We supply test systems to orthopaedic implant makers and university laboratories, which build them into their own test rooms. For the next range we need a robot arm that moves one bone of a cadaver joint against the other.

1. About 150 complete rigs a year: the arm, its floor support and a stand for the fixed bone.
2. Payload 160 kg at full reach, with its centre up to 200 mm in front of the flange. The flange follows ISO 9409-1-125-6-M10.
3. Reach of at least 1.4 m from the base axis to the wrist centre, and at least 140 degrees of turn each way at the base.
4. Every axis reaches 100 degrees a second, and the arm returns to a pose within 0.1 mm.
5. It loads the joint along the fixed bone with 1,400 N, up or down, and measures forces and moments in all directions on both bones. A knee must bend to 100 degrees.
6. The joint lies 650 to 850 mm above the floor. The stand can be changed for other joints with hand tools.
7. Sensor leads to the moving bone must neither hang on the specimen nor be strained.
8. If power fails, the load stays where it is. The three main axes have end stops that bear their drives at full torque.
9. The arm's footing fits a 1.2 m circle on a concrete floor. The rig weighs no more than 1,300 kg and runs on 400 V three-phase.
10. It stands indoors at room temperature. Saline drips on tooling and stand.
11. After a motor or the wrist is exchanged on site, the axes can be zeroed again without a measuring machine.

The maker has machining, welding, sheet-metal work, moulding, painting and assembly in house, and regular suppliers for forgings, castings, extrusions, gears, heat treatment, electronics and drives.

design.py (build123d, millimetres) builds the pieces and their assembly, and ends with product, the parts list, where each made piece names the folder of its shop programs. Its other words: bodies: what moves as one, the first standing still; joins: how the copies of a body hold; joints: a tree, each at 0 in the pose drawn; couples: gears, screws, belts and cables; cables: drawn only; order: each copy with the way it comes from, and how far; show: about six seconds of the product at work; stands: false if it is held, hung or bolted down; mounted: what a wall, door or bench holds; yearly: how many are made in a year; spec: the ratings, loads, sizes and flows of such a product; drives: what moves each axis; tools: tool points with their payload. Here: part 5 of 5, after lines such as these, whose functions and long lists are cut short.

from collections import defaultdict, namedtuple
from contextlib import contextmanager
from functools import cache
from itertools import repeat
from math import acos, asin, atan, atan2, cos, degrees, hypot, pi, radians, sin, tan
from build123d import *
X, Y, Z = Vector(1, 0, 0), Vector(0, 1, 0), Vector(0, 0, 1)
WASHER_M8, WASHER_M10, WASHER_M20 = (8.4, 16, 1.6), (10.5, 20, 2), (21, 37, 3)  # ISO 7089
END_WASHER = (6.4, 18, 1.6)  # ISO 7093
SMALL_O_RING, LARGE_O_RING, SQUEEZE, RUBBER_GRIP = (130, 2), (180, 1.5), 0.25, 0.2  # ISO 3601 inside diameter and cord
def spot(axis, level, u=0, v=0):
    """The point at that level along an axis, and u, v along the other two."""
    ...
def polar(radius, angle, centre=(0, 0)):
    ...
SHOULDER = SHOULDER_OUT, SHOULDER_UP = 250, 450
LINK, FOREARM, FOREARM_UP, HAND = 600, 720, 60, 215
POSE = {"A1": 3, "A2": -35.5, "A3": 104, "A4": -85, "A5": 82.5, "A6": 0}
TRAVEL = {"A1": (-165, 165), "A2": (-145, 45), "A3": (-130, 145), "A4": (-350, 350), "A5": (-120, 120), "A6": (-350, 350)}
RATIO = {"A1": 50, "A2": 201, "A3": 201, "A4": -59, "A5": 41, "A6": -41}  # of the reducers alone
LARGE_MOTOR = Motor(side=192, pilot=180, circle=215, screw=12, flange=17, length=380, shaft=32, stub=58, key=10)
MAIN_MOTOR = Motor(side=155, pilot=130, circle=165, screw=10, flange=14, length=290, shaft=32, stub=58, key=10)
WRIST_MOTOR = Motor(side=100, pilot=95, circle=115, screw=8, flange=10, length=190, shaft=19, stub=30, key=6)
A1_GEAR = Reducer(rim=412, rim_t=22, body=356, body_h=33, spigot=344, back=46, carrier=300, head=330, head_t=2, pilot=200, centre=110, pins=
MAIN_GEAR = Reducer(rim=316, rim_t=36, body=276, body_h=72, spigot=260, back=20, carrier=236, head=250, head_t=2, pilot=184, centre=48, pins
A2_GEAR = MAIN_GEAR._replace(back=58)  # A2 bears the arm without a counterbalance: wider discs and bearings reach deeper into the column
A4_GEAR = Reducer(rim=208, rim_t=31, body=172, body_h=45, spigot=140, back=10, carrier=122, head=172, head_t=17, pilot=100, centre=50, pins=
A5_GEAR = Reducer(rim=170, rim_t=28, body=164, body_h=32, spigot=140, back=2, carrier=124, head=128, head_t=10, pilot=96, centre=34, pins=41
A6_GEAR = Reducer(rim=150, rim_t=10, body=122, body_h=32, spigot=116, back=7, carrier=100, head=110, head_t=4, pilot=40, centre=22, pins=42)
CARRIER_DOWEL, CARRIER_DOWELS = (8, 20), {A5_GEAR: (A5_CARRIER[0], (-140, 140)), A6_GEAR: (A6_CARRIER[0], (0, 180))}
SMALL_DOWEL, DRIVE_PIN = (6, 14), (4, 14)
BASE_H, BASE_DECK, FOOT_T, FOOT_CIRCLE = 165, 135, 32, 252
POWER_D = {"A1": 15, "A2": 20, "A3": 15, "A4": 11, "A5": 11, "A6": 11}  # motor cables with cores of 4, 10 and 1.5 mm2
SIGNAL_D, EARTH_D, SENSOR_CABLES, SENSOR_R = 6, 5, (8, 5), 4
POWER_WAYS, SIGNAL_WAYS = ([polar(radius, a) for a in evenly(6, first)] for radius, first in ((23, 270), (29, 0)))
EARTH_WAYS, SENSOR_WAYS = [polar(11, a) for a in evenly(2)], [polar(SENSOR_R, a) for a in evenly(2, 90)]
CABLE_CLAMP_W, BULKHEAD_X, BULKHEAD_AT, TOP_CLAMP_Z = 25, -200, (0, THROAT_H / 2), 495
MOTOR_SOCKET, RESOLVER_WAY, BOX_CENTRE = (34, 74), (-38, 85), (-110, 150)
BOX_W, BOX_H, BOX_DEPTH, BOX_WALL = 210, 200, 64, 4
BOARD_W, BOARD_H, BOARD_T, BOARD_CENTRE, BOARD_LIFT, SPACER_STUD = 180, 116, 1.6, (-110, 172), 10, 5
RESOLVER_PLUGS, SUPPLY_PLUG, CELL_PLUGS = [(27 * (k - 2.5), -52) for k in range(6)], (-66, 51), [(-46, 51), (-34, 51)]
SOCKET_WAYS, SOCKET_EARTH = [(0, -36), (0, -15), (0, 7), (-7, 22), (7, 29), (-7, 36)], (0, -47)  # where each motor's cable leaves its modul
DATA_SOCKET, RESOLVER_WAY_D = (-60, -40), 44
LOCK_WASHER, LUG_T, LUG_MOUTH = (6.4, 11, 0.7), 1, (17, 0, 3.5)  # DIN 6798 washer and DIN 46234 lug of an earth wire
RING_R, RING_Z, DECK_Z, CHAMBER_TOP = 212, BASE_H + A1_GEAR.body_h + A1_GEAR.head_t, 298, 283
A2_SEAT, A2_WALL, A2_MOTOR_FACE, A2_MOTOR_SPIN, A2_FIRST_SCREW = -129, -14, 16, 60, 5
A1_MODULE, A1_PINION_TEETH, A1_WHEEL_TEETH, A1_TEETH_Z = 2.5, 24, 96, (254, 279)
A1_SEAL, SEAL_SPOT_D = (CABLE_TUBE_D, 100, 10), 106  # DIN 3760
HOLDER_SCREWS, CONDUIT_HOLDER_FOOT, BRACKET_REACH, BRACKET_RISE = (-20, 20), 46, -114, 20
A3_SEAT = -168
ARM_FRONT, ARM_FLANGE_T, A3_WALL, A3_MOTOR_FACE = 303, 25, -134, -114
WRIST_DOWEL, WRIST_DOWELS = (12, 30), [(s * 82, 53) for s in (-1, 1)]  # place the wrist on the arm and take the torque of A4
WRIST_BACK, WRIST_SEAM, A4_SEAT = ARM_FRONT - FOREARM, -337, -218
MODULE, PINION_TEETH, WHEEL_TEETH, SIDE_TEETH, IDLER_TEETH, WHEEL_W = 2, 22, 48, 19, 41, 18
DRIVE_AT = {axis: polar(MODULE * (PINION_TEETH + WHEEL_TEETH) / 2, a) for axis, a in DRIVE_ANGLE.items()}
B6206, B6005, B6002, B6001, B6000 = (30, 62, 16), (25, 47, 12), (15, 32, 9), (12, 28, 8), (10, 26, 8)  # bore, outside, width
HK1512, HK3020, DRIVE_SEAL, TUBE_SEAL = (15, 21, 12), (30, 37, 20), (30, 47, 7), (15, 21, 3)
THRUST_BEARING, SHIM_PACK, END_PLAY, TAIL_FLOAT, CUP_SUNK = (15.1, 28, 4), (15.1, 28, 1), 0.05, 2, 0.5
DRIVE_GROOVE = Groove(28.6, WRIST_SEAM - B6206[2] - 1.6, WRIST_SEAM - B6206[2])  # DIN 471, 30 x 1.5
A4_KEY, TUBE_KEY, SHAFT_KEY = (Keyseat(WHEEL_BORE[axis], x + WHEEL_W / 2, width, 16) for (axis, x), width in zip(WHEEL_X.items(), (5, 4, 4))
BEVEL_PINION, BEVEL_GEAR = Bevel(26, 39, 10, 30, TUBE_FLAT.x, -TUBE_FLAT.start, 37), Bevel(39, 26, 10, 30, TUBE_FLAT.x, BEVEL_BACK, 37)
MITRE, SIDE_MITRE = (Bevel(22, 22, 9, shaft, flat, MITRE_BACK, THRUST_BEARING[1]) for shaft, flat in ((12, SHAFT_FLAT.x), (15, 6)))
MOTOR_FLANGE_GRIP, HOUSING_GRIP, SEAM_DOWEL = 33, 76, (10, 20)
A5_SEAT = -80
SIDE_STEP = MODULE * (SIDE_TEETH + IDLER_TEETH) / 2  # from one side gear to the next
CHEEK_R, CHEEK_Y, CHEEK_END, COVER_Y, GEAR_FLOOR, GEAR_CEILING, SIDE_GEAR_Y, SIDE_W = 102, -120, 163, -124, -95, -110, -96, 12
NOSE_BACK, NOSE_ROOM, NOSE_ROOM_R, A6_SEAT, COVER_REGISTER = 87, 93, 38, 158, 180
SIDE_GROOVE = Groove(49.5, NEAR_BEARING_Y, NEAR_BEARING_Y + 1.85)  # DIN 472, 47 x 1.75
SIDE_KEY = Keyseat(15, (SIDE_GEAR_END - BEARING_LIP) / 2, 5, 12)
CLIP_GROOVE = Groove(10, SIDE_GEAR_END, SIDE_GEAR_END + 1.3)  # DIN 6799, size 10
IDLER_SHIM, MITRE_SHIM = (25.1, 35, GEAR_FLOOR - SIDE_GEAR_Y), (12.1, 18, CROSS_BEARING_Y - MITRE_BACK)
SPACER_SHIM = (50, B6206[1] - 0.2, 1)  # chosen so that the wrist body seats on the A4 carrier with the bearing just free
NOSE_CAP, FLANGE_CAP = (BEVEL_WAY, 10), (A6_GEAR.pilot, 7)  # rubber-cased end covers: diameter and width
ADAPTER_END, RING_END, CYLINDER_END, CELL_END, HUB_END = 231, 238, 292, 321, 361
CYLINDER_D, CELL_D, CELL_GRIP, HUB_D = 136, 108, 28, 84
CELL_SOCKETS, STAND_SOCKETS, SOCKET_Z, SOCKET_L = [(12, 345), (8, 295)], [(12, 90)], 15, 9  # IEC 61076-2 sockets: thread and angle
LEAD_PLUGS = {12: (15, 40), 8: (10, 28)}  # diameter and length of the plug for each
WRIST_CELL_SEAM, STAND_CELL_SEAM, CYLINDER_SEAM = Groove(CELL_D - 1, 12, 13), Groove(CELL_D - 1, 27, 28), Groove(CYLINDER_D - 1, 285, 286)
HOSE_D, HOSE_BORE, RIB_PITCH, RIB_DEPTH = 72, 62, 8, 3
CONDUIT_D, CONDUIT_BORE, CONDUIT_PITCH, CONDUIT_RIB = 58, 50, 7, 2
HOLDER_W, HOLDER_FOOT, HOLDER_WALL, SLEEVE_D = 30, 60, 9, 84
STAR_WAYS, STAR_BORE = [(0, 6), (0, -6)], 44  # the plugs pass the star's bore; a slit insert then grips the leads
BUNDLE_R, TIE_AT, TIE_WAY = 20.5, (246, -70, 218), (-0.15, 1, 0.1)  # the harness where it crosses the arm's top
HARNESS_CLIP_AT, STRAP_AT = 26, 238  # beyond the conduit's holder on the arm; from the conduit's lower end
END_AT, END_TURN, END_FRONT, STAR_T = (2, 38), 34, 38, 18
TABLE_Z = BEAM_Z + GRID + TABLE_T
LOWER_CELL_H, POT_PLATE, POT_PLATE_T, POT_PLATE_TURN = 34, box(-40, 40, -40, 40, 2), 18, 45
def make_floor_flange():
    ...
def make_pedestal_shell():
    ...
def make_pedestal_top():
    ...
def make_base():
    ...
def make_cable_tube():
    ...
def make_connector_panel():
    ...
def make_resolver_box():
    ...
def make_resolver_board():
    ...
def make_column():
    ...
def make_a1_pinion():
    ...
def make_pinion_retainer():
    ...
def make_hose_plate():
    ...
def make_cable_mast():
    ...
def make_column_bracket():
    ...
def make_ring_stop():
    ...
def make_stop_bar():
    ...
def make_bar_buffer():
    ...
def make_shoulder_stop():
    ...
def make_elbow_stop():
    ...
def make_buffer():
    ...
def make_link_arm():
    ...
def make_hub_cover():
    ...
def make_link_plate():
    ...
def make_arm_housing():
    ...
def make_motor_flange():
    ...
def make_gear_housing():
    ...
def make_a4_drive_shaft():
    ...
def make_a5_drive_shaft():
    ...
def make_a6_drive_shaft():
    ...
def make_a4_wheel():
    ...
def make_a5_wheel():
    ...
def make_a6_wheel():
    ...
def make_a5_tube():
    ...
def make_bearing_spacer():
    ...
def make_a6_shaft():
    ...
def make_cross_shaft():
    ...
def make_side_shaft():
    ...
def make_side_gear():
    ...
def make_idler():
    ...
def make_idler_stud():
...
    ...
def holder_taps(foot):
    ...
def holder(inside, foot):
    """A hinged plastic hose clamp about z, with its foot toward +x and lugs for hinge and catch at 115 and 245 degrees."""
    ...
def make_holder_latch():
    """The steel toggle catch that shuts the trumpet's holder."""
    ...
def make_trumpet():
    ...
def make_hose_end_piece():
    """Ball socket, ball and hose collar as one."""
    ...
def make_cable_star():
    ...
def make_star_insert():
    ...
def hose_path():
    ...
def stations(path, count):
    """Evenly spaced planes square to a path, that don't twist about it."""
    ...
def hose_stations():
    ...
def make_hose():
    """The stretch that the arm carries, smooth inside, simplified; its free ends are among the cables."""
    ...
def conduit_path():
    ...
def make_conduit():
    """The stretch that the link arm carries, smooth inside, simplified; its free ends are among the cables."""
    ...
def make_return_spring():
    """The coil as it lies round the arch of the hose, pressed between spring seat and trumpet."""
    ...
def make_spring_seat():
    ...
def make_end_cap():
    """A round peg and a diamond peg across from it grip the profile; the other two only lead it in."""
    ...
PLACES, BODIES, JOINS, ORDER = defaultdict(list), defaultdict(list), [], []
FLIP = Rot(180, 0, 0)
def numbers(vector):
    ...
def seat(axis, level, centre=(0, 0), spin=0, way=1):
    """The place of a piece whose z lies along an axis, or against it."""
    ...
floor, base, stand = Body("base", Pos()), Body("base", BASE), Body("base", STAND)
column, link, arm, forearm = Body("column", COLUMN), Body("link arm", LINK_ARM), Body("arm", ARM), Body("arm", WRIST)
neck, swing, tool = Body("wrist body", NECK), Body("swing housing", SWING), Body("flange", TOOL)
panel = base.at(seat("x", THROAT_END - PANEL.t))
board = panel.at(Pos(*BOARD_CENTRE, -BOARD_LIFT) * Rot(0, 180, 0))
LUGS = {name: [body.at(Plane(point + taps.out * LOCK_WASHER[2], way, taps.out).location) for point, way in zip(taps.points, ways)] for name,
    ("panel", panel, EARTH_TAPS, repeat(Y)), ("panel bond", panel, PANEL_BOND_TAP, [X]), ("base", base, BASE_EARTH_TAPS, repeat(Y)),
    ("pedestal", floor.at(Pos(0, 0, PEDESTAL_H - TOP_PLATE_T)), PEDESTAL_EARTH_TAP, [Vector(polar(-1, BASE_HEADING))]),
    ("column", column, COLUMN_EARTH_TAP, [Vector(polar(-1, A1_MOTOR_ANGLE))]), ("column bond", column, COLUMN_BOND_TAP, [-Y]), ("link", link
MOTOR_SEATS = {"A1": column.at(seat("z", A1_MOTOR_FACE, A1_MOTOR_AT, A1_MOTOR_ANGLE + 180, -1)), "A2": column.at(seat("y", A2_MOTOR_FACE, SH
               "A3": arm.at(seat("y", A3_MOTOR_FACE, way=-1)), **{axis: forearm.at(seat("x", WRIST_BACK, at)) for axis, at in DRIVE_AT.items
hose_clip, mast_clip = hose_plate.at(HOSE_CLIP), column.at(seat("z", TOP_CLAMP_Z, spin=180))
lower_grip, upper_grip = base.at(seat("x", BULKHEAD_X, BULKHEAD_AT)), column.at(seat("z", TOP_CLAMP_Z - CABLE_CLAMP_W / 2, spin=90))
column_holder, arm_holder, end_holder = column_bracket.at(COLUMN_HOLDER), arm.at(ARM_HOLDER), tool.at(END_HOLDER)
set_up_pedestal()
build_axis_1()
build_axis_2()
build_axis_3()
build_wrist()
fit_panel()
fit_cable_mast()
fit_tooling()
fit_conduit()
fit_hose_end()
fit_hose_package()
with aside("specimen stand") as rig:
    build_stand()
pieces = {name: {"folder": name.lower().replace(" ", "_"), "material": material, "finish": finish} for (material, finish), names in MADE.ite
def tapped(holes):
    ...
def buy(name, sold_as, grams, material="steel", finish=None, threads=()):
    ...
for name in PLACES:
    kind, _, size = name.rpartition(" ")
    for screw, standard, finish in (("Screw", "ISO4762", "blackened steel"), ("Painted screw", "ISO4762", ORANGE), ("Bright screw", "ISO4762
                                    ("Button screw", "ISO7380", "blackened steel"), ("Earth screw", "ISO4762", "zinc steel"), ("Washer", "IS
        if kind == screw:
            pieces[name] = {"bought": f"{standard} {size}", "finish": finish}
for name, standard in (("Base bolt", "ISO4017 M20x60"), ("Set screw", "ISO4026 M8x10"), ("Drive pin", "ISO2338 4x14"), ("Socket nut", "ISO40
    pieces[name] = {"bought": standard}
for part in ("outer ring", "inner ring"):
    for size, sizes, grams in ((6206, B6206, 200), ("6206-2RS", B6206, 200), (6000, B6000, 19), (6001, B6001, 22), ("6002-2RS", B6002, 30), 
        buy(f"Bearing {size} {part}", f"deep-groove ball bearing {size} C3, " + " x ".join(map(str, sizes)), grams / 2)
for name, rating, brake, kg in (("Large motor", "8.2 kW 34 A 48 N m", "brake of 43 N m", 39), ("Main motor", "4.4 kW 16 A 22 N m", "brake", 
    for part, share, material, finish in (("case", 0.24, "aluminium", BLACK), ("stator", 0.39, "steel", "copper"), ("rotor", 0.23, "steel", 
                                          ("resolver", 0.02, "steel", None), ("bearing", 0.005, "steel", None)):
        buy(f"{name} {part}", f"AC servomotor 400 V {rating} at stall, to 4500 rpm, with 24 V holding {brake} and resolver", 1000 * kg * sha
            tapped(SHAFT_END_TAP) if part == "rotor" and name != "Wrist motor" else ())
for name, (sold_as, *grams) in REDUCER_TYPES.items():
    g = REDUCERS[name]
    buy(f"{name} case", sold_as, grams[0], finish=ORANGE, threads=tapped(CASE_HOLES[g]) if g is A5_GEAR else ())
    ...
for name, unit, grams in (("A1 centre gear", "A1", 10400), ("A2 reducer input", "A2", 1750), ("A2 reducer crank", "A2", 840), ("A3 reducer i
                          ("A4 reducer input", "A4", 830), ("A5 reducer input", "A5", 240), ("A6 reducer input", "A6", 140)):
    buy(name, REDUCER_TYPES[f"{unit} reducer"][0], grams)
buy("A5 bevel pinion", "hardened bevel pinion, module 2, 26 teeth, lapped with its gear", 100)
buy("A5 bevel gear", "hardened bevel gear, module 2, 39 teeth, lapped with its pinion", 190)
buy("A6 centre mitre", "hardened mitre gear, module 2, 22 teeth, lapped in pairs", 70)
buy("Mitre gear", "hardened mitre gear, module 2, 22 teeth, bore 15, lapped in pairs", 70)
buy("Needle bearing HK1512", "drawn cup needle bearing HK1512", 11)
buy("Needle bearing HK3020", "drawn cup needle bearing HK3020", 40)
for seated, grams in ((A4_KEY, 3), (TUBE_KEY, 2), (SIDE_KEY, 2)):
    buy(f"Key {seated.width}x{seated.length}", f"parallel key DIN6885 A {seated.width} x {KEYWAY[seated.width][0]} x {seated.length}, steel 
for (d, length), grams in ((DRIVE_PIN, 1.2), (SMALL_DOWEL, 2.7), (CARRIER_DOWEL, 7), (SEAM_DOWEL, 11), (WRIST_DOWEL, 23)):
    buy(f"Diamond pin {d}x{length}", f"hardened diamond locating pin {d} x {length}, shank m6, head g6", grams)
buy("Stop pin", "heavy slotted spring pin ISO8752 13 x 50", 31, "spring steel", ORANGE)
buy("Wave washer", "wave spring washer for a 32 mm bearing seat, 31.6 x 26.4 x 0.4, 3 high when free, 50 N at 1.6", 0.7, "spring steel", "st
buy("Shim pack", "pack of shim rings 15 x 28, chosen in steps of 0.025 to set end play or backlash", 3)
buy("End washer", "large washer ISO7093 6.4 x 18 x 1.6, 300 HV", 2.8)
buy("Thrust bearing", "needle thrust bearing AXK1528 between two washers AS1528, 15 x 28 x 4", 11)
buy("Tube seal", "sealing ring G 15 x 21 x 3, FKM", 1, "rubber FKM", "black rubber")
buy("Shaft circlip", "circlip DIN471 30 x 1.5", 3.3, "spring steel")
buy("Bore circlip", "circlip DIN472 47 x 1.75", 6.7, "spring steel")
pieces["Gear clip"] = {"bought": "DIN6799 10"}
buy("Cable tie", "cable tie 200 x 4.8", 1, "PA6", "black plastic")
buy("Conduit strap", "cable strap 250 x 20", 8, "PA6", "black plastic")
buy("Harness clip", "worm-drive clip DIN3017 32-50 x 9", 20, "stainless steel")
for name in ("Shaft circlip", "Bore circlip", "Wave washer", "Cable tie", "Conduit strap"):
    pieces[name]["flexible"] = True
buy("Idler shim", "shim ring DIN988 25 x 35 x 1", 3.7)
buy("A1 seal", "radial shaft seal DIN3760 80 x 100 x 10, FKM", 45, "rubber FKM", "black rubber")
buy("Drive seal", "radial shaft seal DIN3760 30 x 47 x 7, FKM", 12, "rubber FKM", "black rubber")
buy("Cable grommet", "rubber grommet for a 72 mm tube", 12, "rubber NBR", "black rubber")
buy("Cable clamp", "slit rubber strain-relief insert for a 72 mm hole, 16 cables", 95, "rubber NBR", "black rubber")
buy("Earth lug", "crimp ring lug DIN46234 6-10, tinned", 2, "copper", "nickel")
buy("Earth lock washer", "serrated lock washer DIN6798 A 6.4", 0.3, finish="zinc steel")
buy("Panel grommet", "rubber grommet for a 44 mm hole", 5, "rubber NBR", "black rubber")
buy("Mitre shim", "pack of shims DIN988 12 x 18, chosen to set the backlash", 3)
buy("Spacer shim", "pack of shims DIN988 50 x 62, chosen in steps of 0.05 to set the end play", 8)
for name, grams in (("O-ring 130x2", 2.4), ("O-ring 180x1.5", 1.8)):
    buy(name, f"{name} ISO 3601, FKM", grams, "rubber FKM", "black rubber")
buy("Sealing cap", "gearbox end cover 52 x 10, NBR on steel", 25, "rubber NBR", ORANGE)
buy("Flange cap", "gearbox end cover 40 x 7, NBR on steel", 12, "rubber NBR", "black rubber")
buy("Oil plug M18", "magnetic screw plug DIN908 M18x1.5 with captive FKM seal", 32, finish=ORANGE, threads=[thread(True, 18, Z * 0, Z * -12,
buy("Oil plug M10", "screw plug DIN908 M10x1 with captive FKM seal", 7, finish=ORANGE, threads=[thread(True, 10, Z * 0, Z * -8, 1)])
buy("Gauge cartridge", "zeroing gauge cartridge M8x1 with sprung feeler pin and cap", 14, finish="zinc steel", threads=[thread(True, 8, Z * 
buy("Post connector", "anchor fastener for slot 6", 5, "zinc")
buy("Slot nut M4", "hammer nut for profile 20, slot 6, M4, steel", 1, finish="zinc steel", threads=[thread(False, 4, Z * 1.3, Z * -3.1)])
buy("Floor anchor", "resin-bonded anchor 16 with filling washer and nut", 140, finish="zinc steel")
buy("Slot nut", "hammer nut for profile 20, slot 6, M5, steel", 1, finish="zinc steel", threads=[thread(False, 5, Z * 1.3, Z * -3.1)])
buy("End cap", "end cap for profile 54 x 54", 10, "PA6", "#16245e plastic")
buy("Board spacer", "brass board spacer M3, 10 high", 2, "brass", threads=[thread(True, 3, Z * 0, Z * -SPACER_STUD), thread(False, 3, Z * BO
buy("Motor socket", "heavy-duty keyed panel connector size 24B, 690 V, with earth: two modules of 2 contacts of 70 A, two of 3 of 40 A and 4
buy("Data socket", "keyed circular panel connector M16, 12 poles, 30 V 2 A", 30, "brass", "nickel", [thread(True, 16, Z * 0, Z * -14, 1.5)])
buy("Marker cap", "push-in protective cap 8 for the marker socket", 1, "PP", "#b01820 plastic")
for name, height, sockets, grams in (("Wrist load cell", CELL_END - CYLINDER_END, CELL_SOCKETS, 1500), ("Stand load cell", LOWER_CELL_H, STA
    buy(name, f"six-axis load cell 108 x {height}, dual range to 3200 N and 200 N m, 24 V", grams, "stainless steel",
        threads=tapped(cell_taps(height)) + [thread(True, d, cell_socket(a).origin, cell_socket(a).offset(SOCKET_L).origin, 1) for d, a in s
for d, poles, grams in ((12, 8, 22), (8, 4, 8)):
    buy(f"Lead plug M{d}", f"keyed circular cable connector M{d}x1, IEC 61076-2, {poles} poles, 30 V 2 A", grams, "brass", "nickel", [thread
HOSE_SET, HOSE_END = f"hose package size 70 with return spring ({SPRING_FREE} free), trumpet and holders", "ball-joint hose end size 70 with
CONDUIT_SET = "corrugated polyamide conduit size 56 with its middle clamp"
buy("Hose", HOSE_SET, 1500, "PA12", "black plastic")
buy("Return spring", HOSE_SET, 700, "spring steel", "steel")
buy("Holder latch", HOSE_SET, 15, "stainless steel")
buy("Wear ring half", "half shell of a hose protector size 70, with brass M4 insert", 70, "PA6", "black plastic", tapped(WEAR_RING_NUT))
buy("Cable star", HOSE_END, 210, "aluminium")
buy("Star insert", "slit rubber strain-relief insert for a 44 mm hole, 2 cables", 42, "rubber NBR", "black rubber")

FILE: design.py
# The holders have brass inserts for their screws
for name, sold_as, grams, foot in (("Spring seat", HOSE_SET, 140, 0), ("Trumpet", HOSE_SET, 350, 0), ("Hose holder", HOSE_SET, 160, HOLDER_FOOT), ("Trumpet holder", HOSE_SET, 160, HOLDER_FOOT),
                                   ("Hose end piece", HOSE_END, 400, 0), ("End holder", HOSE_END, 160, HOLDER_FOOT), ("Hose clip", "hinged clip for hose size 70", 160, HOLDER_FOOT),
                                   ("Conduit", CONDUIT_SET, 650, 0), ("Conduit clamp", CONDUIT_SET, 120, CONDUIT_HOLDER_FOOT), ("Conduit holder", "hinged clip for conduit size 56", 120, CONDUIT_HOLDER_FOOT)):
    buy(name, sold_as, grams, "PA6-GF30", "black plastic", tapped(holder_taps(foot)) if foot else ())

# ---------------------------------------------------------------- motion


def hinge(name, on, moves, at, axis):
    limits = {"range": [end - POSE[name] for end in TRAVEL[name]]} if name in TRAVEL else {}
    return {"name": name, "type": "hinge", "on": on.name, "moves": moves or name, "at": on.point(at), "axis": on.way(axis), **limits}


def couple(follows, drive, ratio, follower, driver, unit=False):
    return {"follows": follows, "drive": drive, "ratio": ratio, "between": [follower, driver], **({"unit": True} if unit else {})}


CENTRE, SPUR = Vector(), -WHEEL_TEETH / PINION_TEETH
# The ranges are those of the bare arm. With the hose and a specimen fitted, the controller narrows them
joints = [hinge("A1", base, column.name, CENTRE, Z), hinge("A2", column, link.name, spot("y", A2_SEAT, *SHOULDER), Y), hinge("A3", link, arm.name, (LINK, A3_SEAT, 0), Y),
          hinge("A4", forearm, neck.name, X * A4_SEAT, X), hinge("A5", neck, swing.name, CENTRE, Y), hinge("A6", swing, tool.name, X * A6_SEAT, X),
          hinge("A1 centre gear", column, None, Z * RING_Z, Z), hinge("A1 rotor", MOTOR_SEATS["A1"], None, CENTRE, -Z),
          *[hinge(f"{axis} rotor", MOTOR_SEATS[axis], None, CENTRE, -Z) for axis in ("A2", "A3")],
          *[hinge(f"{axis} rotor", MOTOR_SEATS[axis], None, CENTRE, Z) for axis in DRIVE_AT],
          *[hinge(name, forearm, None, X * A4_SEAT, X) for name in ("A4 input", "A5 tube", "A6 shaft")],
          hinge("A5 input", neck, None, Y * A5_SEAT, Y), hinge("A6 input", swing, None, X * A6_SEAT, X),
          *[hinge(name, swing, None, (k * SIDE_STEP, SIDE_GEAR_Y, 0), -Y) for k, name in enumerate(("cross shaft", "idler", "side shaft"))]]
# The bevel pairs at the wrist centre also roll with the axes before them, so the controller adds the angle of A4 to the tube, and those of A4 and A5 to the inner shaft;
# each couple names its main driver alone
couples = [couple("A1 centre gear", "A1", RATIO["A1"], "A1 centre gear-1", "A1 reducer carrier-1", True),
           couple("A1 rotor", "A1 centre gear", -A1_WHEEL_TEETH / A1_PINION_TEETH, "A1 pinion-1", "A1 centre gear-1"),
           couple("A2 rotor", "A2", RATIO["A2"], "A2 reducer input-1", "A2 reducer carrier-1", True),
           couple("A3 rotor", "A3", -RATIO["A3"], "A3 reducer input-1", "Main reducer carrier-1", True),
           *[couple(f"{axis} input", axis, RATIO[axis], f"{axis} reducer input-1", f"{axis} reducer {output}-1", True) for axis, output in zip(DRIVE_AT, ("carrier", "case", "carrier"))],
           couple("A5 tube", "A5 input", -BEVEL_GEAR.teeth / BEVEL_PINION.teeth, "A5 bevel pinion-1", "A5 bevel gear-1"),
           couple("side shaft", "A6 input", -1, "Mitre gear-1", "Mitre gear-2"),
           couple("idler", "side shaft", -SIDE_TEETH / IDLER_TEETH, "Idler-1", "Side gear-1"),
           couple("cross shaft", "idler", -IDLER_TEETH / SIDE_TEETH, "Side gear-2", "Idler-1"),
           couple("A6 shaft", "cross shaft", -1, "A6 centre mitre-2", "A6 centre mitre-1"),
           *[couple(f"{axis} rotor", shaft, SPUR, f"{axis} drive shaft-1", f"{axis} wheel-1") for axis, shaft in zip(DRIVE_AT, ("A4 input", "A5 tube", "A6 shaft"))]]
COUPLED = {"A5": {"with": "A4"}, "A6": {"with": "A5"}}  # the motor of A6 turns with A4 too
# Axis, motor and its copy, rated and peak N m, degrees a second
drives = [{"joint": axis, "by": [f"{name} stator-{k}", f"{name} rotor-{k}"], "rated": rated, "peak": peak, "speed": speed, "brake": True, **COUPLED.get(axis, {})} for axis, name, k, rated, peak, speed in (
    ("A1", "Main motor", 1, 3400, 8500, 120), ("A2", "Large motor", 1, 7000, 12000, 115), ("A3", "Main motor", 2, 3500, 8800, 120),
    ("A4", "Wrist motor", 1, 850, 2100, 180), ("A5", "Wrist motor", 2, 850, 2100, 170), ("A6", "Wrist motor", 3, 450, 1100, 220))]

# Flexion of the knee in steps of 14 degrees: the axes A1 to A6 that keep its centre still
FLEXION = [(0, 0, 0, 0, 0, 0), (0.01, -0.48, 1.13, -0.07, -0.05, 14.65), (0.05, -0.72, 2.12, -0.14, -0.1, 29.41), (0.1, -0.71, 2.92, -0.2, -0.15, 44.23),
           (0.18, -0.44, 3.49, -0.24, -0.2, 59.06), (0.26, 0.06, 3.77, -0.27, -0.24, 73.86), (0.35, 0.77, 3.76, -0.28, -0.27, 88.56)]
LIFTED, PARKED = (0, -6, 0, 1, 0, -6), (35, -96, -3, 60, -35, 0)  # off the tibia, then parked to change the specimen


def move(angles, seconds, **words):
    return {"move": dict(zip(POSE, angles)), "seconds": seconds, **words}


show = [move(row, 0.35, steady=True) for row in FLEXION[1:] + FLEXION[-2::-1]] + [move(LIFTED, 0.8), move(PARKED, 1.8)]

# ---------------------------------------------------------------- cables


def way_point(body, point, direction):
    return body.name, Vector(body.point(point)), Vector(body.way(direction)).normalized()


def along(body, planes):
    return [way_point(body, p.origin, p.z_dir) for p in planes]


def strand(trunk, radius, angle):
    """One cable's place beside the others along a trunk."""
    side, places = Vector(1, 2, 3), []
    for body, point, way in trunk:
        side = (side - way * side.dot(way)).normalized()
        places.append((body, Plane(point, side, way).from_local_coords((*polar(radius, angle), 0)), way))
    return places


def through_a1(place):
    return [way_point(section, place, Z) for section in A1_SECTIONS]


def cable(d, finish, *stretches):
    return {"d": d, "finish": finish, "through": [[body, numbers(point), numbers(way)] for stretch in stretches for body, point, way in stretch]}


# Between the two clamps the cables run free for 0.6 m, with a slack bow under the tube: the 165 degrees of A1 twist them 275 degrees a metre, and they are torsion cables for 360
A1_SECTIONS = [lower_grip, lower_grip.at(Pos(0, 0, CABLE_CLAMP_W)), base.at(Plane((-75, 0, 42), Y, X).location), base.at(seat("z", BASE_DECK - 10, spin=90)), upper_grip, upper_grip.at(Pos(0, 0, CABLE_CLAMP_W))]
IN_THE_CONDUIT = along(link, stations(conduit_path(), 14))
# The conduit arches behind the shoulder, with slack for the whole range of A2
LOWER_LOOP = [way_point(column_holder, Z * -20, Z), way_point(column_holder, Z * 20, Z), way_point(column, (-4, -325, 481), (1, -0.2, 0.9)), IN_THE_CONDUIT[0]]
UPPER_LOOP = [IN_THE_CONDUIT[-1], way_point(arm_holder, Z * 20, Z)]
TO_THE_ARM = ([way_point(column, (-40, -60, 575), (-2, -3, 0)), way_point(column, (-135, -185, 345), (-0.3, -0.5, -1)), way_point(column, (-110, -268, 262), (1, -1, 0))]
              + LOWER_LOOP[:-1] + IN_THE_CONDUIT + UPPER_LOOP[1:]
              + [way_point(arm_holder, Z * (HARNESS_CLIP_AT + 6), Z), way_point(arm, TIE_AT, TIE_WAY), way_point(arm, (234, 50, 218), (-0.1, 1, -0.1)), way_point(arm, (210, 124, 150), (-0.3, 0.5, -1))])
INTO_THE_BAY = [way_point(arm, (135, 148, 72), -X), way_point(arm, (65, 150, 104), (-0.8, -0.3, 1))]
TO_THE_HOSE = [way_point(column, (32, 24, 550), (4, 3, 0)), way_point(column, (66, 58, 500), (0.2, 0.4, -1)), way_point(hose_clip, Z * -70, Z)]
# The hose hangs in a loop below the end of the A2 motor, with slack for the whole ranges of A2 and A3 together
HOSE_LOOP = [((120, 445, 310), (0.2, 1, -0.7)), ((205, 545, 150), (0.8, 0.1, -1)), ((375, 495, 40), (1, -0.6, -0.2)), ((565, 275, 150), (0.2, -0.8, 1))]
HANGING_HOSE = [way_point(hose_clip, Z * -25, Z), way_point(hose_clip, Z * 25, Z), *[way_point(column, *p) for p in HOSE_LOOP], *along(arm, hose_stations()[:1])]
BRANCHES = {"A1": [way_point(column, (-70, 25, 570), (-1, 0.2, 0)), way_point(column, (-190, 70, 555), (-0.2, 1, -0.2))], "A2": [way_point(column, (50, 80, 595), (0.4, 1, 0.1))]}
SENSOR_LOOPS = [[((282, -112, 104), (0.5, 0.2, -1)), ((312, -92, 20), (0.3, 0.3, -1)), ((332, -24, -54), (0.05, 1, -0.35)), ((330, 50, -50), (-0.1, 1, -0.1)), ((318, 112, -66), (-0.2, 1, 0.1)),
                 ((310, 132, -46), (-0.1, 0, 1))],
                [((302, -119, 86), (0.4, 0, -1)), ((290, -124, 0), (-0.6, 0, -1)), ((271, -99, -102), (0.4, 0.7, -0.6)), ((302, 0, -126), (0.2, 1, 0)), ((309, 44, -104), (0, 0.2, 1))]]
STAND_LEAD = [((0, CELL_D / 2 + LEAD_PLUGS[12][1], TABLE_Z + SOCKET_Z), Y), ((0, 130, TABLE_Z - 50), -Z), ((-40, 112, 70), -Z), ((-60, 180, 3), (-0.3, 1, 0))]
# The link arm's earth wire follows the conduit's lower loop
TO_THE_LINK = [way_point(column, (-124, -205, 345), (-0.1, -1, 1)), way_point(column, (-60, -290, 490), (0.6, -0.4, 1)), way_point(link, (-30, -345, 170), (1, -0.3, -0.7))]


def motor_cable(axis, plug):
    """Plug 0 is the motor's power, brake and earth; plug 1 its resolver and temperature sensor."""
    k, at, d = list(POSE).index(axis), MOTOR_SEATS[axis], (POWER_D[axis], SIGNAL_D)[plug]
    mouth, way = motor_plugs({"A1": MAIN_MOTOR, "A2": LARGE_MOTOR, "A3": MAIN_MOTOR}.get(axis, WRIST_MOTOR))[plug]
    if plug:
        route = [way_point(board, (*RESOLVER_PLUGS[k], BOARD_T + 3), -Y), way_point(panel, (*polar(12, 60 * k, RESOLVER_WAY), -8), Z)]
    else:
        route = [way_point(panel, Vector(MOTOR_SOCKET) + SOCKET_WAYS[k], Z)]
    route += through_a1((POWER_WAYS, SIGNAL_WAYS)[plug][k])
    route += BRANCHES.get(axis) or strand(TO_THE_ARM + INTO_THE_BAY, BUNDLE_R - d / 2, 90 * k + 45 * plug)
    return cable(d, "black rubber", route, [way_point(at, mouth, -way)])


def sensor_cable(k):
    start = [way_point(board, (*CELL_PLUGS[k], BOARD_T + 4), Z - Y), way_point(panel, (*polar(4, 180 * k, RESOLVER_WAY), -8), Z)]
    to_the_hose = TO_THE_HOSE + HANGING_HOSE[:-1] + along(arm, stations(hose_path()[0], 30))
    star = [way_point(end_holder, (*STAR_WAYS[k], z), Z) for z in (-80, END_FRONT + STAR_T)]
    d, angle = CELL_SOCKETS[k]
    plug = way_point(tool.at(seat("x", CYLINDER_END) * cell_socket(angle).location), Z * LEAD_PLUGS[d][1], -Z)
    return cable(SENSOR_CABLES[k], "grey rubber", start, through_a1(SENSOR_WAYS[k]), strand(to_the_hose, SENSOR_R, 180 * k), star, [way_point(tool, *p) for p in SENSOR_LOOPS[k]], [plug])


def earth_wire(lug, route, *far_lug):
    crimp = Vector(LUG_MOUTH) - X * 2
    return cable(EARTH_D, "#9db82a plastic", [way_point(lug, crimp, X)], route, [way_point(end, crimp, -X) for end in far_lug])


# Supply rails, all from the controller cabinet, which is left out with its stop buttons; these take the drives' power and the brakes' 24 V off through two channels.
#   Motors: 3 x 400 V from six servo amplifiers. Each gives 1.4 N m an ampere, and the gears of the main axes pass on 76 to 79 % of it:
#     A2: 33 A rated, from a 64 A amplifier that limits the peak to 56 A, on 70 A contacts and 10 mm2 cores, which carry 34 A for good in the bundle;
#     A1 and A3: 16 A rated and 40 A peak, from 48 A amplifiers, on 40 A contacts and 4 mm2 cores (19 A in the bundle);
#     A4 to A6: 5.7 A rated and 14 A peak, from 16 A amplifiers, on 16 A contacts and 1.5 mm2 cores (9 A in the bundle).
#   Brakes: 24 V 1.2 A each from the amplifiers' brake outputs, on two of the motor socket's small contacts; they close without it.
#   Resolver board: 24 V 1 A at the data socket; it feeds the wrist load cell, and each resolver with 7 V rms from an amplifier of its own.
#     Six tracking converters are sampled together 8000 times a second, and go to the servo amplifiers over a full-duplex link of 9 Mbit/s.
# Each motor has one cable from the motor socket (three phases, earth, brake pair) and one 6 mm cable from its plug on the board (resolver, temperature sensor).
# The wrist load cell has the two grey cables, signal and supply; the lead of the stand's cell runs off to the test computer. Each unplugs at its cell.
# Earth wires, each with screws of its own, run from the motor socket to the panel, from there to base, column and arm, and on to pedestal and link arm.
# The zinc-plated cable tube is earthed through its press fit in the base's bare bore.
cables = [motor_cable(axis, plug) for axis in POSE for plug in (0, 1)] + [sensor_cable(k) for k in (0, 1)]
cables += [cable(CONDUIT_D - 2, "black plastic", loop) for loop in (LOWER_LOOP, UPPER_LOOP)]
cables += [cable(HOSE_D - RIB_DEPTH, "black plastic", HANGING_HOSE),
           cable(HOSE_BORE, "black plastic", along(arm, hose_stations()[-1:]), [way_point(end_holder, Z * -70, Z)]),
           cable(5, "grey rubber", [way_point(panel.at(Pos(BOX_CENTRE) * FLIP), (*DATA_SOCKET, BOX_DEPTH - 14), -Z), way_point(board, (*SUPPLY_PLUG, BOARD_T), -Z)]),
           earth_wire(LUGS["panel"][0], [way_point(panel, Vector(MOTOR_SOCKET) + SOCKET_EARTH, -Z)]),
           earth_wire(LUGS["panel"][1], through_a1(EARTH_WAYS[0]) + [way_point(column, (-55, 15, 548), -X), way_point(column, (-112, 48, 400), -Z)], *LUGS["column"]),
           earth_wire(LUGS["panel"][2], through_a1(EARTH_WAYS[1]) + TO_THE_ARM, *LUGS["arm"]),
           earth_wire(*LUGS["panel bond"], [way_point(base, (-292, 54, 176), (0.3, 0, -1))], LUGS["base"][0]),
           earth_wire(LUGS["base"][1], [way_point(base, (-290, 122, 110), (-0.2, 0.2, -1)), way_point(base, (-304, 134, 36), -Z)], *LUGS["pedestal"]),
           earth_wire(*LUGS["column bond"], TO_THE_LINK, *LUGS["link"]),
           cable(6, "grey rubber", [way_point(stand, *p) for p in STAND_LEAD])]

if __name__ == "__main__":
    assembly = Compound(children=[
        PLACES["Floor flange"][0] * make_floor_flange(),  # Floor flange-1
        PLACES["Pedestal shell"][0] * make_pedestal_shell(),  # Pedestal shell-1
        PLACES["Pedestal top"][0] * make_pedestal_top(),  # Pedestal top-1
        *[at * make_floor_anchor() for at in PLACES["Floor anchor"]],  # Floor anchor
        PLACES["Base"][0] * make_base(),  # Base-1
        PLACES["Cable tube"][0] * make_cable_tube(),  # Cable tube-1
        *[at * make_cable_clamp() for at in PLACES["Cable clamp"]],  # Cable clamp
        *[at * oil_plug(18, 12, 23, 4, 8) for at in PLACES["Oil plug M18"]],  # Oil plug M18
        PLACES["Ring stop"][0] * make_ring_stop(),  # Ring stop-1
        PLACES["Stop bar"][0] * make_stop_bar(),  # Stop bar-1
        *[at * make_bar_buffer() for at in PLACES["Bar buffer"]],  # Bar buffer
        PLACES["Column"][0] * make_column(),  # Column-1
        PLACES["A1 reducer case"][0] * reducer_case(A1_GEAR),  # A1 reducer case-1
        *[at * reducer_bearing(A1_GEAR) for at in PLACES["A1 reducer bearing"]],  # A1 reducer bearing
        PLACES["A1 reducer seal"][0] * reducer_seal(A1_GEAR),  # A1 reducer seal-1
        PLACES["A1 reducer carrier"][0] * reducer_carrier(A1_GEAR),  # A1 reducer carrier-1
        *[at * reducer_disc(A1_GEAR) for at in PLACES["A1 reducer disc"]],  # A1 reducer disc
        PLACES["A1 centre gear"][0] * make_a1_centre_gear(),  # A1 centre gear-1
        *[at * cap_screw(12, 40) for at in PLACES["Painted screw M12x40"]],  # Painted screw M12x40
        *[at * cap_screw(16, 50) for at in PLACES["Painted screw M16x50"]],  # Painted screw M16x50
        PLACES["A1 seal"][0] * shaft_seal(A1_SEAL),  # A1 seal-1
        *[at * make_cable_grommet() for at in PLACES["Cable grommet"]],  # Cable grommet
        *[at * washer(*WASHER_M20) for at in PLACES["Washer M20"]],  # Washer M20
        *[at * make_base_bolt() for at in PLACES["Base bolt"]],  # Base bolt
        *[at * motor_case(MAIN_MOTOR) for at in PLACES["Main motor case"]],  # Main motor case
        *[at * motor_stator(MAIN_MOTOR) for at in PLACES["Main motor stator"]],  # Main motor stator
        *[at * motor_brake(MAIN_MOTOR) for at in PLACES["Main motor brake"]],  # Main motor brake
        *[at * motor_resolver(MAIN_MOTOR) for at in PLACES["Main motor resolver"]],  # Main motor resolver
        *[at * motor_bearing(MAIN_MOTOR) for at in PLACES["Main motor bearing"]],  # Main motor bearing
        *[at * motor_rotor(MAIN_MOTOR) for at in PLACES["Main motor rotor"]],  # Main motor rotor
        PLACES["A1 pinion"][0] * make_a1_pinion(),  # A1 pinion-1
        PLACES["Pinion retainer"][0] * make_pinion_retainer(),  # Pinion retainer-1
        PLACES["Sunk screw M8x20"][0] * sunk_screw(8, 20),  # Sunk screw M8x20-1
        *[at * o_ring(SMALL_O_RING) for at in PLACES["O-ring 130x2"]],  # O-ring 130x2
        *[at * cap_screw(10, 30) for at in PLACES["Screw M10x30"]],  # Screw M10x30
        PLACES["A2 reducer case"][0] * reducer_case(A2_GEAR),  # A2 reducer case-1
        *[at * reducer_bearing(A2_GEAR) for at in PLACES["A2 reducer bearing"]],  # A2 reducer bearing
        PLACES["A2 reducer seal"][0] * reducer_seal(A2_GEAR),  # A2 reducer seal-1
        PLACES["A2 reducer carrier"][0] * reducer_carrier(A2_GEAR),  # A2 reducer carrier-1
        *[at * reducer_disc(A2_GEAR) for at in PLACES["A2 reducer disc"]],  # A2 reducer disc
        *[at * reducer_crank(A2_GEAR) for at in PLACES["A2 reducer crank"]],  # A2 reducer crank
        *[at * reducer_case(MAIN_GEAR) for at in PLACES["Main reducer case"]],  # Main reducer case
        *[at * reducer_bearing(MAIN_GEAR) for at in PLACES["Main reducer bearing"]],  # Main reducer bearing
        *[at * reducer_seal(MAIN_GEAR) for at in PLACES["Main reducer seal"]],  # Main reducer seal
        *[at * reducer_carrier(MAIN_GEAR) for at in PLACES["Main reducer carrier"]],  # Main reducer carrier
        *[at * reducer_disc(MAIN_GEAR) for at in PLACES["Main reducer disc"]],  # Main reducer disc
        *[at * reducer_crank(MAIN_GEAR) for at in PLACES["Main reducer crank"]],  # Main reducer crank
        PLACES["A2 reducer input"][0] * main_input(A2_SEAT - A2_MOTOR_FACE),  # A2 reducer input-1
        PLACES["Screw M8x180"][0] * cap_screw(8, 180),  # Screw M8x180-1
        *[at * make_shoulder_stop() for at in PLACES["Shoulder stop"]],  # Shoulder stop
        *[at * make_buffer() for at in PLACES["Buffer"]],  # Buffer
        *[at * make_stop_pin() for at in PLACES["Stop pin"]],  # Stop pin
        *[at * cap_screw(12, 55) for at in PLACES["Painted screw M12x55"]],  # Painted screw M12x55
        *[at * cap_screw(12, 80) for at in PLACES["Painted screw M12x80"]],  # Painted screw M12x80
        *[at * o_ring(LARGE_O_RING) for at in PLACES["O-ring 180x1.5"]],  # O-ring 180x1.5
        PLACES["Large motor case"][0] * motor_case(LARGE_MOTOR),  # Large motor case-1
        PLACES["Large motor stator"][0] * motor_stator(LARGE_MOTOR),  # Large motor stator-1
        PLACES["Large motor brake"][0] * motor_brake(LARGE_MOTOR),  # Large motor brake-1
        PLACES["Large motor resolver"][0] * motor_resolver(LARGE_MOTOR),  # Large motor resolver-1
        *[at * motor_bearing(LARGE_MOTOR) for at in PLACES["Large motor bearing"]],  # Large motor bearing
        PLACES["Large motor rotor"][0] * motor_rotor(LARGE_MOTOR),  # Large motor rotor-1
        *[at * cap_screw(12, 35) for at in PLACES["Screw M12x35"]],  # Screw M12x35
        PLACES["Link arm"][0] * make_link_arm(),  # Link arm-1
        *[at * make_gauge_cartridge() for at in PLACES["Gauge cartridge"]],  # Gauge cartridge
        PLACES["Arm housing"][0] * make_arm_housing(),  # Arm housing-1
        PLACES["A3 reducer input"][0] * main_input(A3_SEAT - A3_MOTOR_FACE),  # A3 reducer input-1
        PLACES["Screw M8x90"][0] * cap_screw(8, 90),  # Screw M8x90-1
        PLACES["Elbow stop"][0] * make_elbow_stop(),  # Elbow stop-1
        *[at * make_hub_cover() for at in PLACES["Hub cover"]],  # Hub cover
        *[at * cap_screw(6, 16) for at in PLACES["Painted screw M6x16"]],  # Painted screw M6x16
        *[at * cap_screw(10, 25) for at in PLACES["Screw M10x25"]],  # Screw M10x25
        PLACES["Motor flange"][0] * make_motor_flange(),  # Motor flange-1
        *[at * dowel_pin(*WRIST_DOWEL) for at in PLACES["Dowel 12x30"]],  # Dowel 12x30
        *[at * dowel_pin(*SEAM_DOWEL) for at in PLACES["Dowel 10x20"]],  # Dowel 10x20
        *[at * shaft_seal(DRIVE_SEAL) for at in PLACES["Drive seal"]],  # Drive seal
        *[at * bearing_ring(B6206, outer=True) for at in PLACES["Bearing 6206 outer ring"]],  # Bearing 6206 outer ring
        *[at * bearing_ring(B6206, outer=False) for at in PLACES["Bearing 6206 inner ring"]],  # Bearing 6206 inner ring
        PLACES["A4 drive shaft"][0] * make_a4_drive_shaft(),  # A4 drive shaft-1
        *[at * circlip(DRIVE_GROOVE.d, 35, 1.5, 4) for at in PLACES["Shaft circlip"]],  # Shaft circlip
        *[at * bearing_ring(B6206, outer=True) for at in PLACES["Bearing 6206-2RS outer ring"]],  # Bearing 6206-2RS outer ring
        *[at * bearing_ring(B6206, outer=False) for at in PLACES["Bearing 6206-2RS inner ring"]],  # Bearing 6206-2RS inner ring
        *[at * motor_case(WRIST_MOTOR) for at in PLACES["Wrist motor case"]],  # Wrist motor case
        *[at * motor_stator(WRIST_MOTOR) for at in PLACES["Wrist motor stator"]],  # Wrist motor stator
        *[at * motor_brake(WRIST_MOTOR) for at in PLACES["Wrist motor brake"]],  # Wrist motor brake
        *[at * motor_resolver(WRIST_MOTOR) for at in PLACES["Wrist motor resolver"]],  # Wrist motor resolver
        *[at * motor_bearing(WRIST_MOTOR) for at in PLACES["Wrist motor bearing"]],  # Wrist motor bearing
        *[at * motor_rotor(WRIST_MOTOR) for at in PLACES["Wrist motor rotor"]],  # Wrist motor rotor
        *[at * cap_screw(8, 25) for at in PLACES["Screw M8x25"]],  # Screw M8x25
        PLACES["A5 drive shaft"][0] * make_a5_drive_shaft(),  # A5 drive shaft-1
        PLACES["A6 drive shaft"][0] * make_a6_drive_shaft(),  # A6 drive shaft-1
        PLACES["Bearing 6001 outer ring"][0] * bearing_ring(B6001, outer=True),  # Bearing 6001 outer ring-1
        PLACES["Bearing 6001 inner ring"][0] * bearing_ring(B6001, outer=False),  # Bearing 6001 inner ring-1
        PLACES["Bearing 6000 outer ring"][0] * bearing_ring(B6000, outer=True),  # Bearing 6000 outer ring-1
        PLACES["Bearing 6000 inner ring"][0] * bearing_ring(B6000, outer=False),  # Bearing 6000 inner ring-1
        *[at * cap_screw(10, 50) for at in PLACES["Painted screw M10x50"]],  # Painted screw M10x50
        *[at * washer(*WASHER_M10) for at in PLACES["Washer M10"]],  # Washer M10
        PLACES["Gear housing"][0] * make_gear_housing(),  # Gear housing-1
        *[at * cap_screw(10, 100) for at in PLACES["Screw M10x100"]],  # Screw M10x100
        PLACES["Cross shaft"][0] * make_cross_shaft(),  # Cross shaft-1
        *[at * bevel_gear(*MITRE) for at in PLACES["A6 centre mitre"]],  # A6 centre mitre
        PLACES["Mitre shim"][0] * washer(*MITRE_SHIM),  # Mitre shim-1
        PLACES["A6 shaft"][0] * make_a6_shaft(),  # A6 shaft-1
        PLACES["A5 tube"][0] * make_a5_tube(),  # A5 tube-1
        PLACES["A5 bevel pinion"][0] * bevel_gear(*BEVEL_PINION),  # A5 bevel pinion-1
        PLACES["Needle bearing HK1512"][0] * needle_bearing(HK1512),  # Needle bearing HK1512-1
        PLACES["Tube seal"][0] * make_tube_seal(),  # Tube seal-1
        *[at * washer(*THRUST_BEARING) for at in PLACES["Thrust bearing"]],  # Thrust bearing
        *[at * washer(*SHIM_PACK) for at in PLACES["Shim pack"]],  # Shim pack
        PLACES["Wrist body"][0] * make_wrist_body(),  # Wrist body-1
        PLACES["Spacer shim"][0] * washer(*SPACER_SHIM),  # Spacer shim-1
        PLACES["Bearing spacer"][0] * make_bearing_spacer(),  # Bearing spacer-1
        PLACES["A4 reducer input"][0] * make_a4_reducer_input(),  # A4 reducer input-1
        PLACES["A4 reducer case"][0] * reducer_case(A4_GEAR),  # A4 reducer case-1
        *[at * reducer_bearing(A4_GEAR) for at in PLACES["A4 reducer bearing"]],  # A4 reducer bearing
        PLACES["A4 reducer seal"][0] * reducer_seal(A4_GEAR),  # A4 reducer seal-1
        PLACES["A4 reducer carrier"][0] * reducer_carrier(A4_GEAR),  # A4 reducer carrier-1
        *[at * reducer_disc(A4_GEAR) for at in PLACES["A4 reducer disc"]],  # A4 reducer disc
        PLACES["Needle bearing HK3020"][0] * needle_bearing(HK3020),  # Needle bearing HK3020-1
        *[at * cap_screw(8, 30) for at in PLACES["Painted screw M8x30"]],  # Painted screw M8x30
        PLACES["Key 5x16"][0] * parallel_key(A4_KEY),  # Key 5x16-1
        *[at * parallel_key(TUBE_KEY) for at in PLACES["Key 4x16"]],  # Key 4x16
        PLACES["A4 wheel"][0] * make_a4_wheel(),  # A4 wheel-1

        PLACES["A5 wheel"][0] * make_a5_wheel(),  # A5 wheel-1
        PLACES["A6 wheel"][0] * make_a6_wheel(),  # A6 wheel-1
        *[at * cap_screw(8, 50) for at in PLACES["Painted screw M8x50"]],  # Painted screw M8x50
        PLACES["A5 reducer input"][0] * make_a5_reducer_input(),  # A5 reducer input-1
        PLACES["A5 reducer case"][0] * reducer_case(A5_GEAR),  # A5 reducer case-1
        *[at * reducer_bearing(A5_GEAR) for at in PLACES["A5 reducer bearing"]],  # A5 reducer bearing
        PLACES["A5 reducer seal"][0] * reducer_seal(A5_GEAR),  # A5 reducer seal-1
        PLACES["A5 reducer carrier"][0] * reducer_carrier(A5_GEAR),  # A5 reducer carrier-1
        *[at * reducer_disc(A5_GEAR) for at in PLACES["A5 reducer disc"]],  # A5 reducer disc
        PLACES["A5 bevel gear"][0] * bevel_gear(*BEVEL_GEAR),  # A5 bevel gear-1
        *[at * diamond_pin(*DRIVE_PIN) for at in PLACES["Diamond pin 4x14"]],  # Diamond pin 4x14
        *[at * diamond_pin(*SMALL_DOWEL) for at in PLACES["Diamond pin 6x14"]],  # Diamond pin 6x14
        *[at * diamond_pin(*CARRIER_DOWEL) for at in PLACES["Diamond pin 8x20"]],  # Diamond pin 8x20
        *[at * diamond_pin(*SEAM_DOWEL) for at in PLACES["Diamond pin 10x20"]],  # Diamond pin 10x20
        *[at * diamond_pin(*WRIST_DOWEL) for at in PLACES["Diamond pin 12x30"]],  # Diamond pin 12x30
        *[at * cap_screw(8, 40) for at in PLACES["Painted screw M8x40"]],  # Painted screw M8x40
        PLACES["Swing housing"][0] * make_swing_housing(),  # Swing housing-1
        *[at * make_side_gear() for at in PLACES["Side gear"]],  # Side gear
        PLACES["Side shaft"][0] * make_side_shaft(),  # Side shaft-1
        PLACES["Bearing 6002-2RS outer ring"][0] * bearing_ring(B6002, outer=True),  # Bearing 6002-2RS outer ring-1
        PLACES["Bearing 6002-2RS inner ring"][0] * bearing_ring(B6002, outer=False),  # Bearing 6002-2RS inner ring-1
        *[at * bearing_ring(B6005, outer=True) for at in PLACES["Bearing 6005-2RS outer ring"]],  # Bearing 6005-2RS outer ring
        *[at * bearing_ring(B6005, outer=False) for at in PLACES["Bearing 6005-2RS inner ring"]],  # Bearing 6005-2RS inner ring
        PLACES["Wave washer"][0] * make_wave_washer(),  # Wave washer-1
        *[at * parallel_key(SIDE_KEY) for at in PLACES["Key 5x12"]],  # Key 5x12
        PLACES["End washer"][0] * washer(*END_WASHER),  # End washer-1
        *[at * cap_screw(8, 30) for at in PLACES["Screw M8x30"]],  # Screw M8x30
        *[at * dowel_pin(*SMALL_DOWEL) for at in PLACES["Dowel 6x14"]],  # Dowel 6x14
        PLACES["Bore circlip"][0] * circlip(41, SIDE_GROOVE.d, 1.75, 11),  # Bore circlip-1
        *[at * circlip(CLIP_GROOVE.d, 20, 1.2, 8.5) for at in PLACES["Gear clip"]],  # Gear clip
        *[at * bevel_gear(*SIDE_MITRE) for at in PLACES["Mitre gear"]],  # Mitre gear
        PLACES["Sealing cap"][0] * sealing_cap(*NOSE_CAP),  # Sealing cap-1
        PLACES["Idler shim"][0] * washer(*IDLER_SHIM),  # Idler shim-1
        PLACES["Idler"][0] * make_idler(),  # Idler-1
        PLACES["Idler stud"][0] * make_idler_stud(),  # Idler stud-1
        PLACES["Wrist cover"][0] * make_wrist_cover(),  # Wrist cover-1
        *[at * cap_screw(5, 12) for at in PLACES["Painted screw M5x12"]],  # Painted screw M5x12
        *[at * oil_plug(10, 8, 14, 3, 5) for at in PLACES["Oil plug M10"]],  # Oil plug M10
        PLACES["A6 reducer input"][0] * make_a6_reducer_input(),  # A6 reducer input-1
        PLACES["A6 reducer case"][0] * reducer_case(A6_GEAR),  # A6 reducer case-1
        *[at * reducer_bearing(A6_GEAR) for at in PLACES["A6 reducer bearing"]],  # A6 reducer bearing
        PLACES["A6 reducer seal"][0] * reducer_seal(A6_GEAR),  # A6 reducer seal-1
        PLACES["A6 reducer carrier"][0] * reducer_carrier(A6_GEAR),  # A6 reducer carrier-1
        *[at * reducer_disc(A6_GEAR) for at in PLACES["A6 reducer disc"]],  # A6 reducer disc
        *[at * cap_screw(6, 20) for at in PLACES["Painted screw M6x20"]],  # Painted screw M6x20
        PLACES["Connector panel"][0] * make_connector_panel(),  # Connector panel-1
        PLACES["Panel grommet"][0] * make_panel_grommet(),  # Panel grommet-1
        *[at * washer(*LOCK_WASHER) for at in PLACES["Earth lock washer"]],  # Earth lock washer
        *[at * make_earth_lug() for at in PLACES["Earth lug"]],  # Earth lug
        *[at * cap_screw(6, 8) for at in PLACES["Earth screw M6x8"]],  # Earth screw M6x8
        *[at * cap_screw(6, 16) for at in PLACES["Screw M6x16"]],  # Screw M6x16
        PLACES["Motor socket"][0] * make_motor_socket(),  # Motor socket-1
        *[at * cap_screw(4, 8) for at in PLACES["Screw M4x8"]],  # Screw M4x8
        *[at * make_board_spacer() for at in PLACES["Board spacer"]],  # Board spacer
        PLACES["Resolver board"][0] * make_resolver_board(),  # Resolver board-1
        *[at * cap_screw(3, 6) for at in PLACES["Screw M3x6"]],  # Screw M3x6
        PLACES["Resolver box"][0] * make_resolver_box(),  # Resolver box-1
        PLACES["Data socket"][0] * make_data_socket(),  # Data socket-1
        PLACES["Socket nut"][0] * make_socket_nut(),  # Socket nut-1
        *[at * cap_screw(4, 12) for at in PLACES["Screw M4x12"]],  # Screw M4x12
        PLACES["Tool flange"][0] * make_tool_flange(),  # Tool flange-1
        *[at * cap_screw(8, 16) for at in PLACES["Screw M8x16"]],  # Screw M8x16
        PLACES["Flange cap"][0] * sealing_cap(*FLANGE_CAP),  # Flange cap-1
        PLACES["Adapter"][0] * make_adapter(),  # Adapter-1
        *[at * cap_screw(10, 16) for at in PLACES["Screw M10x16"]],  # Screw M10x16
        *[at * dowel_pin(*DRIVE_PIN) for at in PLACES["Drive pin"]],  # Drive pin
        PLACES["Wrist cylinder"][0] * make_wrist_cylinder(),  # Wrist cylinder-1
        PLACES["Retaining ring"][0] * make_retaining_ring(),  # Retaining ring-1
        *[at * cap_screw(5, 16) for at in PLACES["Bright screw M5x16"]],  # Bright screw M5x16
        PLACES["Wrist load cell"][0] * load_cell(CELL_END - CYLINDER_END, WRIST_CELL_SEAM, CELL_SOCKETS),  # Wrist load cell-1
        *[at * lead_plug(12) for at in PLACES["Lead plug M12"]],  # Lead plug M12
        PLACES["Lead plug M8"][0] * lead_plug(8),  # Lead plug M8-1
        *[at * cap_screw(5, 40) for at in PLACES["Bright screw M5x40"]],  # Bright screw M5x40
        PLACES["Tool hub"][0] * make_tool_hub(),  # Tool hub-1
        *[at * cap_screw(6, 20) for at in PLACES["Screw M6x20"]],  # Screw M6x20
        PLACES["Marker cap"][0] * make_marker_cap(),  # Marker cap-1
        PLACES["Angle bracket"][0] * make_angle_bracket(),  # Angle bracket-1
        PLACES["Upper collar"][0] * make_upper_collar(),  # Upper collar-1
        *[at * cap_screw(4, 20) for at in PLACES["Screw M4x20"]],  # Screw M4x20
        PLACES["Upper pot"][0] * make_upper_pot(),  # Upper pot-1
        PLACES["Femur"][0] * make_femur(),  # Femur-1
        *[at * cap_screw(5, 10) for at in PLACES["Bright screw M5x10"]],  # Bright screw M5x10
        *[at * cap_screw(5, 20) for at in PLACES["Screw M5x20"]],  # Screw M5x20
        PLACES["Column bracket"][0] * make_column_bracket(),  # Column bracket-1
        *[at * holder(CONDUIT_D, CONDUIT_HOLDER_FOOT) for at in PLACES["Conduit holder"]],  # Conduit holder
        *[at * cap_screw(8, 16) for at in PLACES["Bright screw M8x16"]],  # Bright screw M8x16
        PLACES["Clamp bracket"][0] * make_clamp_bracket(),  # Clamp bracket-1
        PLACES["Link plate"][0] * make_link_plate(),  # Link plate-1
        PLACES["Conduit clamp"][0] * holder(CONDUIT_D, CONDUIT_HOLDER_FOOT),  # Conduit clamp-1
        PLACES["Conduit"][0] * make_conduit(),  # Conduit-1
        PLACES["End plate"][0] * make_end_plate(),  # End plate-1
        *[at * make_clamp_base() for at in PLACES["Clamp base"]],  # Clamp base
        PLACES["Hose end piece"][0] * make_hose_end_piece(),  # Hose end piece-1
        PLACES["End holder"][0] * holder(SLEEVE_D, HOLDER_FOOT),  # End holder-1
        PLACES["Cable star"][0] * make_cable_star(),  # Cable star-1
        PLACES["Star insert"][0] * make_star_insert(),  # Star insert-1
        PLACES["Stub tube"][0] * make_stub_tube(),  # Stub tube-1
        *[at * make_clamp_cap() for at in PLACES["Clamp cap"]],  # Clamp cap
        *[at * cap_screw(6, 30) for at in PLACES["Bright screw M6x30"]],  # Bright screw M6x30
        PLACES["Flange band"][0] * make_flange_band(),  # Flange band-1
        PLACES["Set screw"][0] * make_set_screw(),  # Set screw-1
        PLACES["Band cap"][0] * make_band_cap(),  # Band cap-1
        *[at * cap_screw(6, 25) for at in PLACES["Screw M6x25"]],  # Screw M6x25
        PLACES["Outrigger plate"][0] * make_outrigger_plate(),  # Outrigger plate-1
        *[at * cap_screw(6, 12) for at in PLACES["Screw M6x12"]],  # Screw M6x12
        PLACES["Outrigger tube"][0] * make_outrigger_tube(),  # Outrigger tube-1
        PLACES["Hose"][0] * make_hose(),  # Hose-1
        PLACES["Return spring"][0] * make_return_spring(),  # Return spring-1
        PLACES["Spring seat"][0] * make_spring_seat(),  # Spring seat-1
        PLACES["Hose holder"][0] * holder(HOSE_D, HOLDER_FOOT),  # Hose holder-1
        PLACES["Trumpet"][0] * make_trumpet(),  # Trumpet-1
        PLACES["Trumpet holder"][0] * holder(SLEEVE_D, HOLDER_FOOT),  # Trumpet holder-1
        PLACES["Holder latch"][0] * make_holder_latch(),  # Holder latch-1
        *[at * make_wear_ring_half() for at in PLACES["Wear ring half"]],  # Wear ring half
        PLACES["Guard plate"][0] * make_guard_plate(),  # Guard plate-1
        PLACES["Trumpet plate"][0] * make_trumpet_plate(),  # Trumpet plate-1
        *[at * washer(*WASHER_M8) for at in PLACES["Washer M8"]],  # Washer M8
        PLACES["Hose plate"][0] * make_hose_plate(),  # Hose plate-1
        *[at * holder(HOSE_D, HOLDER_FOOT) for at in PLACES["Hose clip"]],  # Hose clip
        PLACES["Cable mast"][0] * make_cable_mast(),  # Cable mast-1
        PLACES["Cable tie"][0] * make_cable_tie(),  # Cable tie-1
        PLACES["Harness clip"][0] * make_harness_clip(),  # Harness clip-1
        PLACES["Conduit strap"][0] * make_conduit_strap(),  # Conduit strap-1
        *[at * make_stand_foot() for at in PLACES["Stand foot"]],  # Stand foot
        *[at * make_slot_nut() for at in PLACES["Slot nut"]],  # Slot nut
        *[at * make_lower_post() for at in PLACES["Lower post"]],  # Lower post
        *[at * make_post_connector() for at in PLACES["Post connector"]],  # Post connector
        *[at * cap_screw(4, 25) for at in PLACES["Bright screw M4x25"]],  # Bright screw M4x25
        *[at * make_slot_nut(4) for at in PLACES["Slot nut M4"]],  # Slot nut M4
        *[at * make_upper_post() for at in PLACES["Upper post"]],  # Upper post
        *[at * make_end_cap() for at in PLACES["End cap"]],  # End cap
        *[at * make_stand_beam() for at in PLACES["Stand beam"]],  # Stand beam
        *[at * make_joining_plate() for at in PLACES["Joining plate"]],  # Joining plate
        *[at * make_gusset() for at in PLACES["Gusset"]],  # Gusset
        *[at * button_screw(5, 10) for at in PLACES["Button screw M5x10"]],  # Button screw M5x10
        PLACES["Table plate"][0] * make_table_plate(),  # Table plate-1
        *[at * button_screw(5, 16) for at in PLACES["Button screw M5x16"]],  # Button screw M5x16
        PLACES["Marker block"][0] * make_marker_block(),  # Marker block-1
        PLACES["Stand load cell"][0] * load_cell(LOWER_CELL_H, STAND_CELL_SEAM, STAND_SOCKETS),  # Stand load cell-1
        PLACES["Pot plate"][0] * make_pot_plate(),  # Pot plate-1
        PLACES["Lower collar"][0] * make_lower_collar(),  # Lower collar-1
        PLACES["Lower pot"][0] * make_lower_pot(),  # Lower pot-1
        PLACES["Tibia"][0] * make_tibia(),  # Tibia-1
    ])

product = {
    "name": "Biomechanical joint testing robot",
    "yearly": 150,
    "pieces": pieces,
    "bodies": dict(BODIES),
    "joins": JOINS,
    "joints": joints,
    "couples": couples,
    "drives": drives,
    "tools": [{"on": "Tool flange-1", "at": tool.point(HAND, 0, 0), "payload_kg": 160}],
    "order": ORDER,
    "cables": cables,
    "show": show,
    "stands": False,
    "mounted": ["Floor flange-1", "Stand foot-1", "Stand foot-2"],  # the feet are screwed down through their six outer gussets; those screws belong to the floor
    "spec": {"grams": 1130000, "volts": 400, "mates": [["Tool flange-1", "PCD 125"]]},
}
